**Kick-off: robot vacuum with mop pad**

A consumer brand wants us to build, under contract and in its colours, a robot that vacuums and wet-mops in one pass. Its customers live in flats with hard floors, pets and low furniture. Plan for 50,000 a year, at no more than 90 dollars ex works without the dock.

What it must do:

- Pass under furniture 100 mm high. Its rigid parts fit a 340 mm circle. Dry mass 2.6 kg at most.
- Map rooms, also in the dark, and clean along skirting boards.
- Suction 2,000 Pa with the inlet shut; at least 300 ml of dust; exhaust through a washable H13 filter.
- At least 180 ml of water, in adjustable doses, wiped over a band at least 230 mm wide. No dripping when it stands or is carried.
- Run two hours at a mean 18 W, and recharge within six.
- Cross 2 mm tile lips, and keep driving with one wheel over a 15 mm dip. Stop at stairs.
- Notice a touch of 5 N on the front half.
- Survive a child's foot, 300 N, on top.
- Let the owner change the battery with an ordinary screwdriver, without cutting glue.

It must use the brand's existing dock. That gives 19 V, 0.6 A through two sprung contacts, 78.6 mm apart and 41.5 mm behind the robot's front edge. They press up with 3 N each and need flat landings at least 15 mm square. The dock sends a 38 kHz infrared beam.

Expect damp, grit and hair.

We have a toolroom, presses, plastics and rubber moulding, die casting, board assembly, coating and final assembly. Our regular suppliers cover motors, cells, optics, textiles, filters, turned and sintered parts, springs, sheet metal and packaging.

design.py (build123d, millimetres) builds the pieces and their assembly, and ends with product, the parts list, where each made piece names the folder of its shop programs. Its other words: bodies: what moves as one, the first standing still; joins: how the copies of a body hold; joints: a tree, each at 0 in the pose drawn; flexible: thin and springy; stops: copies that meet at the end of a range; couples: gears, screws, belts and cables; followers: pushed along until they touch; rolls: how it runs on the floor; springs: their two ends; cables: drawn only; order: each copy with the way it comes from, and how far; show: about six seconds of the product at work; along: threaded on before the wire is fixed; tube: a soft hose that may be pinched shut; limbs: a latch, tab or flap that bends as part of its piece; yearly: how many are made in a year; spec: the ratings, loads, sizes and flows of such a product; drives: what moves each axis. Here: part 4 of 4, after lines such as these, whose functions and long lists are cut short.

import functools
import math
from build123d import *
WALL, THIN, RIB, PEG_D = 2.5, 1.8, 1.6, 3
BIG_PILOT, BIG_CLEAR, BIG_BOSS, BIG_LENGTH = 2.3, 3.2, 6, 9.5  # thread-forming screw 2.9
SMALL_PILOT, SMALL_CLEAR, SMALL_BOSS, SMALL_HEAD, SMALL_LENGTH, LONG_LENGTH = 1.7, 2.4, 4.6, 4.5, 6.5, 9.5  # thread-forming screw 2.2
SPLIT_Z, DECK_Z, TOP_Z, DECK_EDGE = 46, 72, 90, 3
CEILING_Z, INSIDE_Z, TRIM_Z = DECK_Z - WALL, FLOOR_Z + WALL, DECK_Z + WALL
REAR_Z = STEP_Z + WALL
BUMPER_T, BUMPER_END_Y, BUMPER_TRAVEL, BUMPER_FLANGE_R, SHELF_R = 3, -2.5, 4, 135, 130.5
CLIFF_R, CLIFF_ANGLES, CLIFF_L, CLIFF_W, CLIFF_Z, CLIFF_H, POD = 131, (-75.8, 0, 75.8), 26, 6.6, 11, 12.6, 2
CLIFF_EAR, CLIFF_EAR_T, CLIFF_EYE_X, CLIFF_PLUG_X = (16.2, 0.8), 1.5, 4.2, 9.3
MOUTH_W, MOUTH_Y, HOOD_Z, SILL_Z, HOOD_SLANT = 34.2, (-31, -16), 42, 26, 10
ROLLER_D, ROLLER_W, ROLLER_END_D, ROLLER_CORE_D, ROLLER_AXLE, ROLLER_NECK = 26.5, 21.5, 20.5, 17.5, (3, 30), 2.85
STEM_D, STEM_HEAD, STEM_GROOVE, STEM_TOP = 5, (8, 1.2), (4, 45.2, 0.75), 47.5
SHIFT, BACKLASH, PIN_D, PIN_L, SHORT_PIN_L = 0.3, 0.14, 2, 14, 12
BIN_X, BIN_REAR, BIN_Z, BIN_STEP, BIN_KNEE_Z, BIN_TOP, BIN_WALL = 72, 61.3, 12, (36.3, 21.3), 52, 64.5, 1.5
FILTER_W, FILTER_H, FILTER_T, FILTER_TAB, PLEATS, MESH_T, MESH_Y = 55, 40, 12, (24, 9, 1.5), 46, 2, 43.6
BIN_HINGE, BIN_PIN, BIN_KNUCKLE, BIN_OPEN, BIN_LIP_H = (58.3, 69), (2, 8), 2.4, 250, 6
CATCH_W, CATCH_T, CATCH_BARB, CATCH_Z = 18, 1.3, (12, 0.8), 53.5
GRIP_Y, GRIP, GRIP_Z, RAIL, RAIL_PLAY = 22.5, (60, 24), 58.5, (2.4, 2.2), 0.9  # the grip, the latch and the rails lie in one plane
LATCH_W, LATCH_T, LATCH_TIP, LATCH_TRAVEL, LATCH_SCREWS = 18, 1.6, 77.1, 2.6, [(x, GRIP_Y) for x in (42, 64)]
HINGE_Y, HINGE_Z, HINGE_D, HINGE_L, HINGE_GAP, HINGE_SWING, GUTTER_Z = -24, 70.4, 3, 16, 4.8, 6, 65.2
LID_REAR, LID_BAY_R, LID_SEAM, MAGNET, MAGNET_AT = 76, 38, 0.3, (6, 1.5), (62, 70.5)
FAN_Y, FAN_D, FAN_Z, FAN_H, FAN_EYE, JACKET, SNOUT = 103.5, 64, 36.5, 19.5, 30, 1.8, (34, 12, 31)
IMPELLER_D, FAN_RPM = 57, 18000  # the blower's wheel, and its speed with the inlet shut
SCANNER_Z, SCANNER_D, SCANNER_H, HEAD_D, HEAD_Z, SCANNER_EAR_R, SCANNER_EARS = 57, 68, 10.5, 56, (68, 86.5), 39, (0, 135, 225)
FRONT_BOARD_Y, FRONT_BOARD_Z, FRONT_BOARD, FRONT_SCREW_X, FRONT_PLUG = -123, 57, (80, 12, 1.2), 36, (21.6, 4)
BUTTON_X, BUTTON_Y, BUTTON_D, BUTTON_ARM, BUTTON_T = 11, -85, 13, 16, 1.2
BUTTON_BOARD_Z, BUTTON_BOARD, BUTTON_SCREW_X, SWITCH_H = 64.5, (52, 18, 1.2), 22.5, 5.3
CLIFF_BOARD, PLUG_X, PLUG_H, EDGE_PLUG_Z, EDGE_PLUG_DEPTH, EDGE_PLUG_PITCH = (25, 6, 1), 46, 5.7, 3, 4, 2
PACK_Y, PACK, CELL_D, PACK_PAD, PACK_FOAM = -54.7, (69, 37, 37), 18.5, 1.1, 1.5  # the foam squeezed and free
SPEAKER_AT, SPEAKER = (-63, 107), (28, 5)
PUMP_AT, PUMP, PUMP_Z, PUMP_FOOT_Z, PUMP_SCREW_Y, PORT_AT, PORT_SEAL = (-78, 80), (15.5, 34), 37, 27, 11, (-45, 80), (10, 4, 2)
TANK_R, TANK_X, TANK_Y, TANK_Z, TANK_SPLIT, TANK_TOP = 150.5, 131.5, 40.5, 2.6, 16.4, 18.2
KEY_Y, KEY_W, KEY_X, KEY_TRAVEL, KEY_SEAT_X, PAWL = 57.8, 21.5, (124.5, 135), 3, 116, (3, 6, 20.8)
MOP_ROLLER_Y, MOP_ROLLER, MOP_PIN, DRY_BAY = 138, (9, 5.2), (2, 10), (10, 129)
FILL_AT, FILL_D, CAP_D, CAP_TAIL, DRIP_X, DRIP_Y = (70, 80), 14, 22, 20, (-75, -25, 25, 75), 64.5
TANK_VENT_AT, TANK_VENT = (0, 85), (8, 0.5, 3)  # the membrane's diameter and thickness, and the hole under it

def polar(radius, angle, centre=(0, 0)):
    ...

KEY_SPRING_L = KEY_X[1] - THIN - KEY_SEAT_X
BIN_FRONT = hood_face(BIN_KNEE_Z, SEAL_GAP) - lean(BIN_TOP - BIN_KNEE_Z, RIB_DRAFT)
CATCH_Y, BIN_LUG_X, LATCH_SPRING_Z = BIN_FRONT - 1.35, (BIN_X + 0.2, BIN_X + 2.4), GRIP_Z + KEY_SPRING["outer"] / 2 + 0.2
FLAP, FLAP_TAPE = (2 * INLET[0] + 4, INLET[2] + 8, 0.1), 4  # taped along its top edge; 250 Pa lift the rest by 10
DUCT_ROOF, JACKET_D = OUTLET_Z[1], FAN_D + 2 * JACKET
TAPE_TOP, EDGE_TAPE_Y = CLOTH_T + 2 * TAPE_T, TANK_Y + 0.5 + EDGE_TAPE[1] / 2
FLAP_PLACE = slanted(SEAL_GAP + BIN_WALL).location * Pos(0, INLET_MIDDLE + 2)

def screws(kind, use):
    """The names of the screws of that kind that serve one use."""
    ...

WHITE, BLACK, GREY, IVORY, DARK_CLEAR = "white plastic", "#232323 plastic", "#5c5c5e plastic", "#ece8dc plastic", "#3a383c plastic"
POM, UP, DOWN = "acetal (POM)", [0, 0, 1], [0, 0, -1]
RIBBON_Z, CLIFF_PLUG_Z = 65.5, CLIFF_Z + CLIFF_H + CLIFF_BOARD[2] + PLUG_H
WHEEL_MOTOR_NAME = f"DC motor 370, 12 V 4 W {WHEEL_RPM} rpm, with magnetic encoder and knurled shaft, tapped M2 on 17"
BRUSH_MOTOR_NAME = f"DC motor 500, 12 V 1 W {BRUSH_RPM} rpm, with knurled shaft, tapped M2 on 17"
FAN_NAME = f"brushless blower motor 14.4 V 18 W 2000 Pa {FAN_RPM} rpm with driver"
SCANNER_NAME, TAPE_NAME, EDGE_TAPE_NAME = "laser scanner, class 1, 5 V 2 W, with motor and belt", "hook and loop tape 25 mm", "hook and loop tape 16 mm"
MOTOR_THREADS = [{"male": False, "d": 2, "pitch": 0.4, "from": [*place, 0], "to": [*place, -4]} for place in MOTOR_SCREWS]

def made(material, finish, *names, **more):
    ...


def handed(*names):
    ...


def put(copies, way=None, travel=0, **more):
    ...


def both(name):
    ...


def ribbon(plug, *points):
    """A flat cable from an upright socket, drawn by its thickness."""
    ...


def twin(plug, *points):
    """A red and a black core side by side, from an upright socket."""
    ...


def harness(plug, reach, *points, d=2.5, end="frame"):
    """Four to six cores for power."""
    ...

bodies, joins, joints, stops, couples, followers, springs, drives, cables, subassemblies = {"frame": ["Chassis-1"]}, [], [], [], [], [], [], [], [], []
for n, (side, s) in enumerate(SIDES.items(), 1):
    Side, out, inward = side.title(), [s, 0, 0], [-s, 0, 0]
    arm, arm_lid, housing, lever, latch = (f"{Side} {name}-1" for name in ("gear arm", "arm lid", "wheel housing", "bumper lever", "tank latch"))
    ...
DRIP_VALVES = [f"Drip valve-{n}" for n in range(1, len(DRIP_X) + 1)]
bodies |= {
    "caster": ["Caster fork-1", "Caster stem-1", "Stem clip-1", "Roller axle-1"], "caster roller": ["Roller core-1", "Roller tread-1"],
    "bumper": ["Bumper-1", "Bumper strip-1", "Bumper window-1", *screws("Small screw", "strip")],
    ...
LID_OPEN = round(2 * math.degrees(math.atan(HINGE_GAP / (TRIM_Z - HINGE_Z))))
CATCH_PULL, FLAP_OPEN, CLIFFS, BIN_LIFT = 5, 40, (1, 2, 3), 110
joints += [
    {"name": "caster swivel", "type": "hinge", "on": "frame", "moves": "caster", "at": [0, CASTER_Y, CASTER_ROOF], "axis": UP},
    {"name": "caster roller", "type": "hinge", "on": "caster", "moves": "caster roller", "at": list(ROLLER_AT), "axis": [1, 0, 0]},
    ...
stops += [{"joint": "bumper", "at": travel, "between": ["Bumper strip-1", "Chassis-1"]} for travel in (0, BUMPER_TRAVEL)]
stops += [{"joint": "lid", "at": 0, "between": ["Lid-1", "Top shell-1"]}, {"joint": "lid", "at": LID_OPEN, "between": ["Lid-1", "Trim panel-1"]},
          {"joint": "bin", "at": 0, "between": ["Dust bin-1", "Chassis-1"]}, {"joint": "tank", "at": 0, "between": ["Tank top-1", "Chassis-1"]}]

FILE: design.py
stops += [{"joint": "bin lid", "at": BIN_OPEN, "between": ["Bin lid-1", "Dust bin-1"]}]
stops += [{"joint": "bin latch", "at": travel, "between": ["Bin latch-1", "Bin lid-1"]} for travel in (0, LATCH_TRAVEL)]
springs += [{"copy": "Latch spring-3", "from": ["bin lid", [-KEY_SPRING_L / 2, GRIP_Y, LATCH_SPRING_Z]], "to": ["bin latch", [KEY_SPRING_L / 2, GRIP_Y, LATCH_SPRING_Z]]}]
drives += [{"joint": "scanner", "by": ["Scanner-1", "Scanner head-1"], "rated": 0.003, "peak": 0.01, "speed": 1800},
           {"joint": "fan", "by": ["Fan-1", "Impeller-1"], "rated": 0.008, "peak": 0.015, "speed": 6 * FAN_RPM}]
panes = lambda n: [f"Cliff window-{2 * n - 1}", f"Cliff window-{2 * n}"]
joins += [[copy, f"Cliff holder-{n}", "glue"] for n in CLIFFS for copy in (f"Cliff board-{n}", *panes(n))]
joins += [[valve, "Tank base-1", "press"] for valve in DRIP_VALVES] + [[pin, "Bin lid-1", "press"] for pin in both("Bin hinge pin")]
joins += [
    ["Scraper holder-1", "Chassis-1", "weld"], ["Caster stem-1", "Caster fork-1", "press"], ["Roller axle-1", "Caster fork-1", "snap"],
    ["Roller tread-1", "Roller core-1", "overmould"],
    ["Trim panel-1", "Top shell-1", "glue"], ["Bumper window-1", "Bumper-1", "glue"], ["Bin gasket-1", "Bin lid-1", "glue"],
    ["Magnet-1", "Top shell-1", "glue"], ["Magnet-2", "Lid-1", "glue"], ["Edge hook tape-1", "Tank base-1", "glue"], ["Edge loop tape-1", "Mop cloth-1", "sew"],
    ["Inlet seal-1", "Dust bin-1", "glue"], ["Outlet seal-1", "Dust bin-1", "glue"], ["Filter seal-1", "H13 filter-1", "glue"],
    ["Inlet flap-1", "Dust bin-1", "glue"], ["Fan jacket-1", "Fan duct-1", "press"], ["Fan-1", "Fan jacket-1", "press"],
    ["Hose-1", "Pump-1", "press"], ["Hose-1", "Chassis-1", "press"],
    ["Port seal-1", "Chassis-1", "glue"], ["Speaker-1", "Chassis-1", "glue"], ["Battery pad-1", "Chassis-1", "glue"], ["Battery pad-2", "Battery cap-1", "glue"],
    ["Tank top-1", "Tank base-1", "weld"], ["Fill cap-1", "Tank top-1", "press"], ["Mop roller pin-1", "Tank base-1", "snap"],
    ["Cloth binding-1", "Mop cloth-1", "sew"], ["Air valve-1", "Tank top-1", "press"], ["Tank vent-1", "Tank top-1", "glue"], ["Duct seal-1", "Chassis-1", "glue"]]

OVER_WHEEL = CEILING_Z - 2  # the leads to the rear pass between the guides on the wheel housings
over_wheel = lambda x: [(x, -33, OVER_WHEEL - 4), (x, -12, OVER_WHEEL), (x, 25, OVER_WHEEL), (x, 62, 60)]
front_plug, front_cliff = (FRONT_PLUG[0], FRONT_BOARD_Y + FRONT_PLUG[1]), (CLIFF_PLUG_X, -CLIFF_R)
cables += [
    harness("battery", 10, (-60, -33, 40), (-49, -34, 30.5), (-44, -39.5, 30.5), (-PACK[0] / 2, -39.5, 30.5), d=2),
    harness("fan", 12, *over_wheel(98), (70, 78, 54), (*polar(FAN_D / 2, -30, (0, FAN_Y)), FAN_Z + FAN_H - 2)),
    ribbon("scanner", (-30, -60, RIBBON_Z), (-38, -37, RIBBON_Z), (-80, -37, RIBBON_Z), *over_wheel(-90.5)[1:], (-66, 76, 62), (-50, FAN_Y - 13, SCANNER_Z + 5)),
    *twin("pump", (-33, -38.5, RIBBON_Z + 1.5), (-84, -38.5, RIBBON_Z + 1.5), *over_wheel(-98)[1:], (-104, PUMP_AT[1], PUMP_Z), (PUMP_AT[0] - PUMP[1] / 2, PUMP_AT[1], PUMP_Z)),
    *twin("speaker", (-37.5, -35.5, RIBBON_Z - 1.5), (-82, -35.5, RIBBON_Z - 1.5), *over_wheel(-94.5)[1:], (-78, 92, 52), (*polar(SPEAKER[0] / 2 - 1, 225, SPEAKER_AT), REAR_Z + SPEAKER[1])),
    # the leads to the top shell lie in loops, so that it can be held 100 above the chassis to plug them
    ribbon("buttons", (-31, -80, RIBBON_Z + 2), (-31, -47, RIBBON_Z + 3), (0, -41, RIBBON_Z + 3), (0, -62, BUTTON_BOARD_Z - 3), (0, BUTTON_Y + BUTTON_BOARD[1] / 2, BUTTON_BOARD_Z - 3)),
    ribbon("front sensors", (38, -80, RIBBON_Z - 1), (38, -44, RIBBON_Z), (29, -44, RIBBON_Z), (29, -108, RIBBON_Z), (*front_plug, RIBBON_Z + 1), (*front_plug, FRONT_BOARD_Z + PLUG_H)),
    ribbon("front cliff", (-46, -120, RIBBON_Z), (-46, -120, 40), (-25, -126, 40), (*front_cliff, 40), (*front_cliff, CLIFF_PLUG_Z))]

subassemblies += [
    {"group": "roller", "steps": [put("Roller core-1"), put("Roller tread-1", [1, 0, 0], 25), put("Roller axle-1", [1, 0, 0], 35)]},
    {"group": "caster", "steps": [put("Caster fork-1"), put("Caster stem-1", DOWN, 45), put("@roller", DOWN, 25)]},
    {"group": "fan", "steps": [put("Fan jacket-1"), put(["Fan-1", "Impeller-1"], UP, 20)]},
    {"group": "pump", "steps": [put("Pump-1"), put("Hose-1", [1, 0, 0], 15)]},
    {"group": "filter", "steps": [put("H13 filter-1"), put("Filter seal-1", [0, 1, 0], 10), put("Mesh filter-1", [0, -1, 0], 15)]},
    {"group": "bin lid", "steps": [
        put("Bin lid-1"), put("Bin gasket-1", DOWN, 15), put("Latch spring-3", UP, 15), put("Bin latch-1", UP, 15), put(["Flange screw-3", "Flange screw-4"], UP, 15)]},
    {"group": "bin", "steps": [
        put("Dust bin-1"), put("Inlet seal-1", [0, -1, 0], 10), put("Outlet seal-1", [0, 1, 0], 10), put("Inlet flap-1", path=[[0, 12, 0], [0, 0, 50]]),
        put("@filter", UP, 50), put("@bin lid", path=[[0, -1.1, 0], [0, 0, 25]]),
        put("Bin hinge pin-1", [-1, 0, 0], 10), put("Bin hinge pin-2", [1, 0, 0], 10)]},
    {"group": "lid", "steps": [put("Lid-1"), put("Magnet-2", DOWN, 10), put("Hinge pin-1", [-1, 0, 0], 12), put("Hinge pin-2", [1, 0, 0], 12)]},
    *[{"group": f"cliff sensor {n}", "steps": [put(f"Cliff holder-{n}"), put(panes(n), DOWN, 10), put(f"Cliff board-{n}", UP, 10)]} for n in CLIFFS],
    {"group": "battery cap", "steps": [put("Battery cap-1"), put("Battery pad-2", DOWN, 25)]},
    {"group": "top", "steps": [
        put("Top shell-1"), put("Magnet-1", UP, 10), put("@lid", UP, 10), put("Trim panel-1", UP, 10), put("Turret cap-1", UP, 10), put(screws("Long screw", "turret"), DOWN, 30),
        put(["Scanner-1", "Scanner head-1"], DOWN, 45), put(screws("Screw", "scanner"), DOWN, 25),
        put(both("Button"), DOWN, 30), put("Button board-1", DOWN, 25), put("Front sensor board-1", DOWN, 20), put("Sensor shroud-1", DOWN, 20),
        put(screws("Long screw", "front board"), DOWN, 30), put(["Light barrier-3", "Light barrier-4"], DOWN, 20),
        put([f"{lever}-1" for lever in handed("bumper lever")], DOWN, 20), put(both("Lever spring"), DOWN, 20),
        put([*both("Flange screw"), *(name for use in ("button board", "bumper") for name in screws("Small screw", use))], DOWN, 30)]},
    {"group": "bumper", "steps": [put("Bumper-1"), put("Bumper window-1", [0, -1, 0], 15)]},
    {"group": "mop roller", "steps": [put("Mop roller-1"), put("Mop roller pin-1", [1, 0, 0], 12)]},
    {"group": "cloth", "steps": [put("Mop cloth-1"), put("Cloth binding-1", UP, 10), put([*both("Loop tape"), *both("Hook tape")], UP, 10),
                                 put(["Edge loop tape-1", "Edge hook tape-1"], UP, 10)]},
    {"group": "tank", "steps": [
        put("Tank base-1"), put(DRIP_VALVES, UP, 20), put(["@left latch", "@right latch"], UP, 20), put("Tank top-1", UP, 12), put(["Fill cap-1", "Air valve-1", "Tank vent-1"], UP, 12),
        put("@mop roller", DOWN, 12), put("@cloth", DOWN, 10)]}]

product = {
    "name": "Robot vacuum with laser scanner and mop",
    "yearly": 50000,
    "pieces": {
        **made("ABS", WHITE, "Chassis", "Top shell", "Trim panel", "Lid", "Turret cap", "Button", "Bumper",
               "Bumper strip", "Pad carrier", "Scraper holder", *handed("wheel cover")),
        **made("ABS", BLACK, "Wheel hub", "Roller core", "Brush case", "Brush lid", "Fan duct", "Cliff holder", "Sensor shroud", "Battery cap", *handed("wheel housing")),
        **made("ABS", GREY, "Tank base", "Tank top"),
        **made("ABS", "clear", "Dust bin", "Bin lid"),
        **made("PC-ABS", "#323234 plastic", *handed("gear arm", "arm lid")),
        **made("PC", DARK_CLEAR, "Cliff window", "Bumper window"),
        **made(POM, WHITE, "Caster fork"),
        **made(POM, IVORY, "Motor pinion", "First gear", "Second gear", "Axle gear", "Brush gear", "Brush spindle", *handed("bumper lever")),
        **made(POM, GREY, "Mop roller", "Bin latch", *handed("tank latch")),
        **made("TPE", "black rubber", "Tyre", "Roller tread", "Fan jacket"),
        **made("TPE", GREY, "Scraper", "Fill cap"),
        **made("PP", "#666668 plastic", "Brush hub"),
        **made("foam", "black rubber", "Inlet seal", "Outlet seal", "Filter seal", "Duct seal", "Port seal", "Battery pad", "Bin gasket"),
        **made("felt", "black felt", "Felt washer"),
        **made("fabric", "white fabric", "Mop cloth", "Cloth binding"),
        **made("PET", "clear", "Inlet flap", flexible=True),
        **made("brass C260", "#77777a metal", "Charging pad"),
        **made("cold-heading steel C10C", "zinc steel", "Axle", "Caster stem"),
        **made("sintered bronze", "bronze", "Bush"),
        **made("stainless steel 304", "stainless steel", "Arm spring", "Lever spring", "Latch spring"),
        **made("FR4", "green plastic", "Main board", "Button board", "Front sensor board", "Cliff board"),
        "Wheel motor": {"bought": WHEEL_MOTOR_NAME, "finish": "zinc steel", "grams": 69, "threads": MOTOR_THREADS},
        "Wheel motor shaft": {"bought": WHEEL_MOTOR_NAME, "finish": "steel", "grams": 1},
        "Brush motor": {"bought": BRUSH_MOTOR_NAME, "finish": "zinc steel", "grams": 44, "threads": MOTOR_THREADS},
        "Brush motor shaft": {"bought": BRUSH_MOTOR_NAME, "finish": "steel", "grams": 0.6},
        "Fan": {"bought": FAN_NAME, "finish": BLACK, "grams": 100},
        "Impeller": {"bought": FAN_NAME, "finish": IVORY, "grams": 30},
        "Scanner": {"bought": SCANNER_NAME, "finish": BLACK, "grams": 115},
        "Scanner head": {"bought": SCANNER_NAME, "finish": BLACK, "grams": 55},
        "Battery": {"bought": "lithium-ion pack 4 x 18650, 14.4 V 2900 mAh, with protection and thermistor", "finish": "#1f4fb4 plastic", "grams": 200},
        "Pump": {"bought": "diaphragm air pump 5 V 0.7 W, 100 ml/min at 4 kPa", "finish": BLACK, "grams": 20},  # draws from the body's room; its air pushes the water out of the tank
        "Hose": {"bought": "silicone hose 3 x 5", "material": "silicone", "finish": "clear", "tube": 5, "grams": 1},
        "Speaker": {"bought": "speaker 28 mm, 8 ohm 1 W", "finish": BLACK, "grams": 8},
        "Light barrier": {"bought": "slotted optical switch 3.3 V with mounting ear", "finish": BLACK, "grams": 1},
        "H13 filter": {"bought": f"washable pleated H13 filter {2 * FILTER_W} x {FILTER_H} x {FILTER_T} with pull tab", "finish": WHITE, "grams": 18},
        "Air valve": {"bought": "silicone duckbill check valve 4 mm, opens at 1 kPa", "material": "silicone", "finish": "red rubber", "grams": 0.1},
        "Drip valve": {"bought": "silicone cross-slit check valve 4 mm, opens at 3 kPa", "material": "silicone", "finish": "red rubber", "grams": 0.05},
        "Tank vent": {"bought": f"self-adhesive ePTFE membrane vent {TANK_VENT[0]} mm, 20 ml/min at 3 kPa", "finish": WHITE, "grams": 0.02},
        "Mesh filter": {"bought": f"framed nylon mesh filter {2 * FILTER_W} x {FILTER_H}", "finish": GREY, "grams": 5},
        "Tuft": {"bought": "nylon bristle tuft 55 mm", "material": "PA6", "finish": "#505052 plastic", "flexible": True, "grams": 0.3},
        "Hook tape": {"bought": TAPE_NAME, "material": "fabric", "finish": "black fabric", "grams": 0.5},
        "Loop tape": {"bought": TAPE_NAME, "material": "fabric", "finish": "white fabric", "grams": 0.5},
        "Edge hook tape": {"bought": EDGE_TAPE_NAME, "material": "fabric", "finish": "black fabric", "grams": 1.3},
        "Edge loop tape": {"bought": EDGE_TAPE_NAME, "material": "fabric", "finish": "white fabric", "grams": 1.3},
        "Magnet": {"bought": "MAGNET {}x{}".format(*MAGNET)},
        "Bin hinge pin": {"bought": "hinge pin {} x {}, knurled at one end".format(*BIN_PIN), "material": "stainless steel 304", "finish": "stainless steel", "grams": 0.2},
        "Gear pin": {"bought": f"ISO2338 {PIN_D}x{PIN_L}"},
        "Short gear pin": {"bought": f"ISO2338 {PIN_D}x{SHORT_PIN_L}"},
        "Hinge pin": {"bought": f"ISO2338 {HINGE_D}x{HINGE_L}"},
        "Roller axle": {"bought": "ISO2338 {}x{}".format(*ROLLER_AXLE)},
        "Mop roller pin": {"bought": "ISO2338 {}x{}".format(*MOP_PIN), "material": "stainless steel 304"},
        "Stem clip": {"bought": f"DIN6799 {STEM_GROOVE[0]}"},
        "Screw": {"bought": f"TAPPING 2.9x{BIG_LENGTH}"},
        "Small screw": {"bought": f"TAPPING 2.2x{SMALL_LENGTH}"},
        "Long screw": {"bought": f"TAPPING 2.2x{LONG_LENGTH}"},
        "Flange screw": {"bought": f"washer-head thread-forming screw 2.2 x {SMALL_LENGTH}", "material": "steel", "finish": "zinc steel", "grams": 0.6,
                         "threads": [{"male": True, "d": 2.2, "pitch": -1, "from": [0, 0, 0], "to": [0, 0, -SMALL_LENGTH]}]},
        "Motor screw": {"bought": "ISO7045 M2x5"}},  # with a locking patch on the thread
    "bodies": bodies,
    "joins": joins,
    "joints": joints,
    "stops": stops,
    "couples": couples,
    "followers": followers,
    "springs": springs,
    "drives": drives,
    "limbs": [
        {"name": "bin catch", "of": "Bin lid-1", "box": [[-CATCH_W, BIN_FRONT - 5, CATCH_Z - 7], [CATCH_W, BIN_FRONT, BIN_TOP]],
         "at": [0, BIN_FRONT - 2, BIN_TOP], "axis": [-1, 0, 0], "range": [0, CATCH_PULL]},
        {"name": "inlet flap", "of": "Inlet flap-1", "box": [[-FLAP[0], -FLAP[1], -1], [FLAP[0], FLAP[1] / 2 - FLAP_TAPE, 1]],
         "at": list((FLAP_PLACE * Pos(0, FLAP[1] / 2 - FLAP_TAPE, FLAP[2])).position), "axis": [1, 0, 0], "range": [0, FLAP_OPEN]},
        # the second half of a button's stroke is its switch's own travel
        *[{"name": f"{name} button", "of": f"Button-{n}", "box": [[-9, -9, BUTTON_BOARD_Z], [9, BUTTON_ARM - 4, TRIM_Z + 1]],
           "at": [x, BUTTON_Y + BUTTON_ARM - 4, CEILING_Z - BUTTON_T / 2], "axis": [1, 0, 0], "range": [0, 2.3]}
          for n, name, x in ((1, "power", -BUTTON_X), (2, "home", BUTTON_X))]],
    "rolls": {"along": [0, -1, 0],
              "wheels": [["left wheel", "Tyre-1"], ["right wheel", "Tyre-2"], ["caster roller", "Roller tread-1"], ["mop roller", "Mop roller-1"]]},

    # Rails: BAT 14.4 V 4 A from the pack through a 5 A fuse; "battery" lead. VMOT is BAT behind a switch. SYS takes BAT or the dock's 19 V 0.6 A through a diode
    #   each; "dock" leads. From SYS, 5 V 1.5 A by a step-down converter, and from that 3.3 V 0.5 A by a regulator. 5V_RUN is 5 V behind a switch.
    # On and off: the power button or the dock starts the converter, and the controller holds it on. Switched off, the robot draws 20 uA.
    # Charger: a MAX1873 gives 0.6 A up to 16.8 V by itself, also into a flat pack; the controller reads the thermistor and can only stop it.
    # Wheel motors (VMOT, held to 0.33 A, which is the peak torque): one DRV8870 bridge each, encoders on 3.3 V to the controller's timers; "wheel" leads.
    #   The bridges brake by shorting.
    # Brush motors (VMOT, 0.4 A peak) and pump (5V_RUN): a low-side transistor and a diode each; "brush" and "pump" leads. Fan (VMOT, 1.3 A): its own driver,
    #   speed in and out; "fan" lead.
    # Scanner (5V_RUN): serial port of the Linux module, which maps, plans and has the radio; "scanner" lead. Speaker: amplifier on 5 V.
    # Drop, bumper, cliff and front sensors and the two dock receivers (3.3 V): controller inputs, a lead each. The controller pulses all infrared emitters.
    # Stop: the power button cuts VMOT and 5V_RUN without the controller, and resets it if held; both are off in reset. A drop switch makes the controller
    #   cut them; "buttons" and "drop" leads.
    # Plugs on the main board, by series and ways; like plugs have like pin-outs. PicoBlade: pump 2, drop and bumper 3, scanner 4, buttons 6, front sensors 8.
    #   JST ZH: speaker 2, cliff 3 (PicoBlade at the sensor). JST PH: brush 2, dock 3 (the middle one empty), fan 4, wheel 6. JST XH: battery 5.
    "cables": cables,
    "order": [
        *subassemblies,
        {"group": "robot", "steps": [
            put("Chassis-1"), put(["@left pad", "@right pad"], UP, 65), put([f"@cliff sensor {n}" for n in CLIFFS], UP, 45),
            put(screws("Small screw", "cliff"), UP, 35), put("Duct seal-1", UP, 55),
            put(["Scraper-1", "Port seal-1", *both("Felt washer")], DOWN, 15), put("Scraper holder-1", DOWN, 15),
            put("@caster", DOWN, 45), put("Stem clip-1", path=[[0, -12, 0], [0, 0, 30]]),
            put(["Fan duct-1", "Speaker-1", "@pump"], UP, 55), put([*screws("Small screw", "duct"), *screws("Small screw", "pump")], UP, 50), put("@fan", UP, 40),
            put(["@left arm", "@right arm"], UP, 75), put([f"{name}-1" for name in handed("wheel housing")], UP, 45), put(both("Light barrier"), UP, 25),
            put([*screws("Screw", "housings"), *screws("Small screw", "drop")], UP, 50), put(both("Arm spring"), UP, 20),
            put([f"{name}-1" for name in handed("wheel cover")], DOWN, 20), put(screws("Small screw", "covers"), DOWN, 25),
            put(["@left gearbox", "@right gearbox"], UP, 65), put(["@left brush motor", "@right brush motor"], UP, 50), put(screws("Screw", "gearboxes"), UP, 50),
            put("Battery pad-1", UP, 60), put("Battery-1", UP, 60), put("@battery cap", UP, 40), put(screws("Screw", "battery"), UP, 40),
            put("Main board-1", UP, 20), put(screws("Screw", "main board"), UP, 25),
            put("@bin", UP, 65), put("@top", UP, 35), put(screws("Screw", "shell"), DOWN, 50),
            put("@bumper", [0, -1, 0], 150), put("Bumper strip-1", DOWN, 20), put(screws("Small screw", "strip"), DOWN, 25),
            put(["@left brush", "@right brush"], DOWN, 15)]},
        put("@tank"), put("@robot", [0, -1, 0], 110, aside={"Left tank latch-1": [KEY_TRAVEL, 0, 0], "Right tank latch-1": [-KEY_TRAVEL, 0, 0]})],
    "show": [
        {"move": {"roll": 300, "left brush": 1080, "right brush": 1080, "scanner": 1800, "fan": 3600}, "seconds": 2.5, "steady": True},
        {"move": {"bumper": BUMPER_TRAVEL, "roll": 304, "left brush": 1200, "right brush": 1200, "scanner": 2000, "fan": 4000}, "seconds": 0.3},
        {"move": {"bumper": 0, "roll": 150, "caster swivel": 180, "left brush": 1800, "right brush": 1800, "scanner": 2880, "fan": 5760}, "seconds": 1.4},
        {"move": {"lid": LID_OPEN, "bin latch": LATCH_TRAVEL, "left latch": KEY_TRAVEL, "right latch": KEY_TRAVEL}, "seconds": 0.9},
        {"move": {"bin": 45, "tank": 60}, "seconds": 0.9}],
    # 18 W is the mean over a run, at which the pack's 42 Wh last 2.3 hours
    "spec": {"size": [None, None, TOP_Z], "grams": 2300, "volts": 14.4, "watts": 18, "run_hours": 2, "flows": [
        {"of": "air", "bar": 0.02, "in": [0, sum(MOUTH_Y) / 2, INSIDE_Z], "out": [0, FAN_Y, DUCT_ROOF - 2], "open": {"inlet flap": FLAP_OPEN}, "bore": 6},
        {"of": "water", "bar": 0.04, "in": [*FILL_AT, TAPE_TOP + 2 * THIN], "out": [DRIP_X[2], DRIP_Y, TANK_Z + THIN], "bore": 1}]},
}
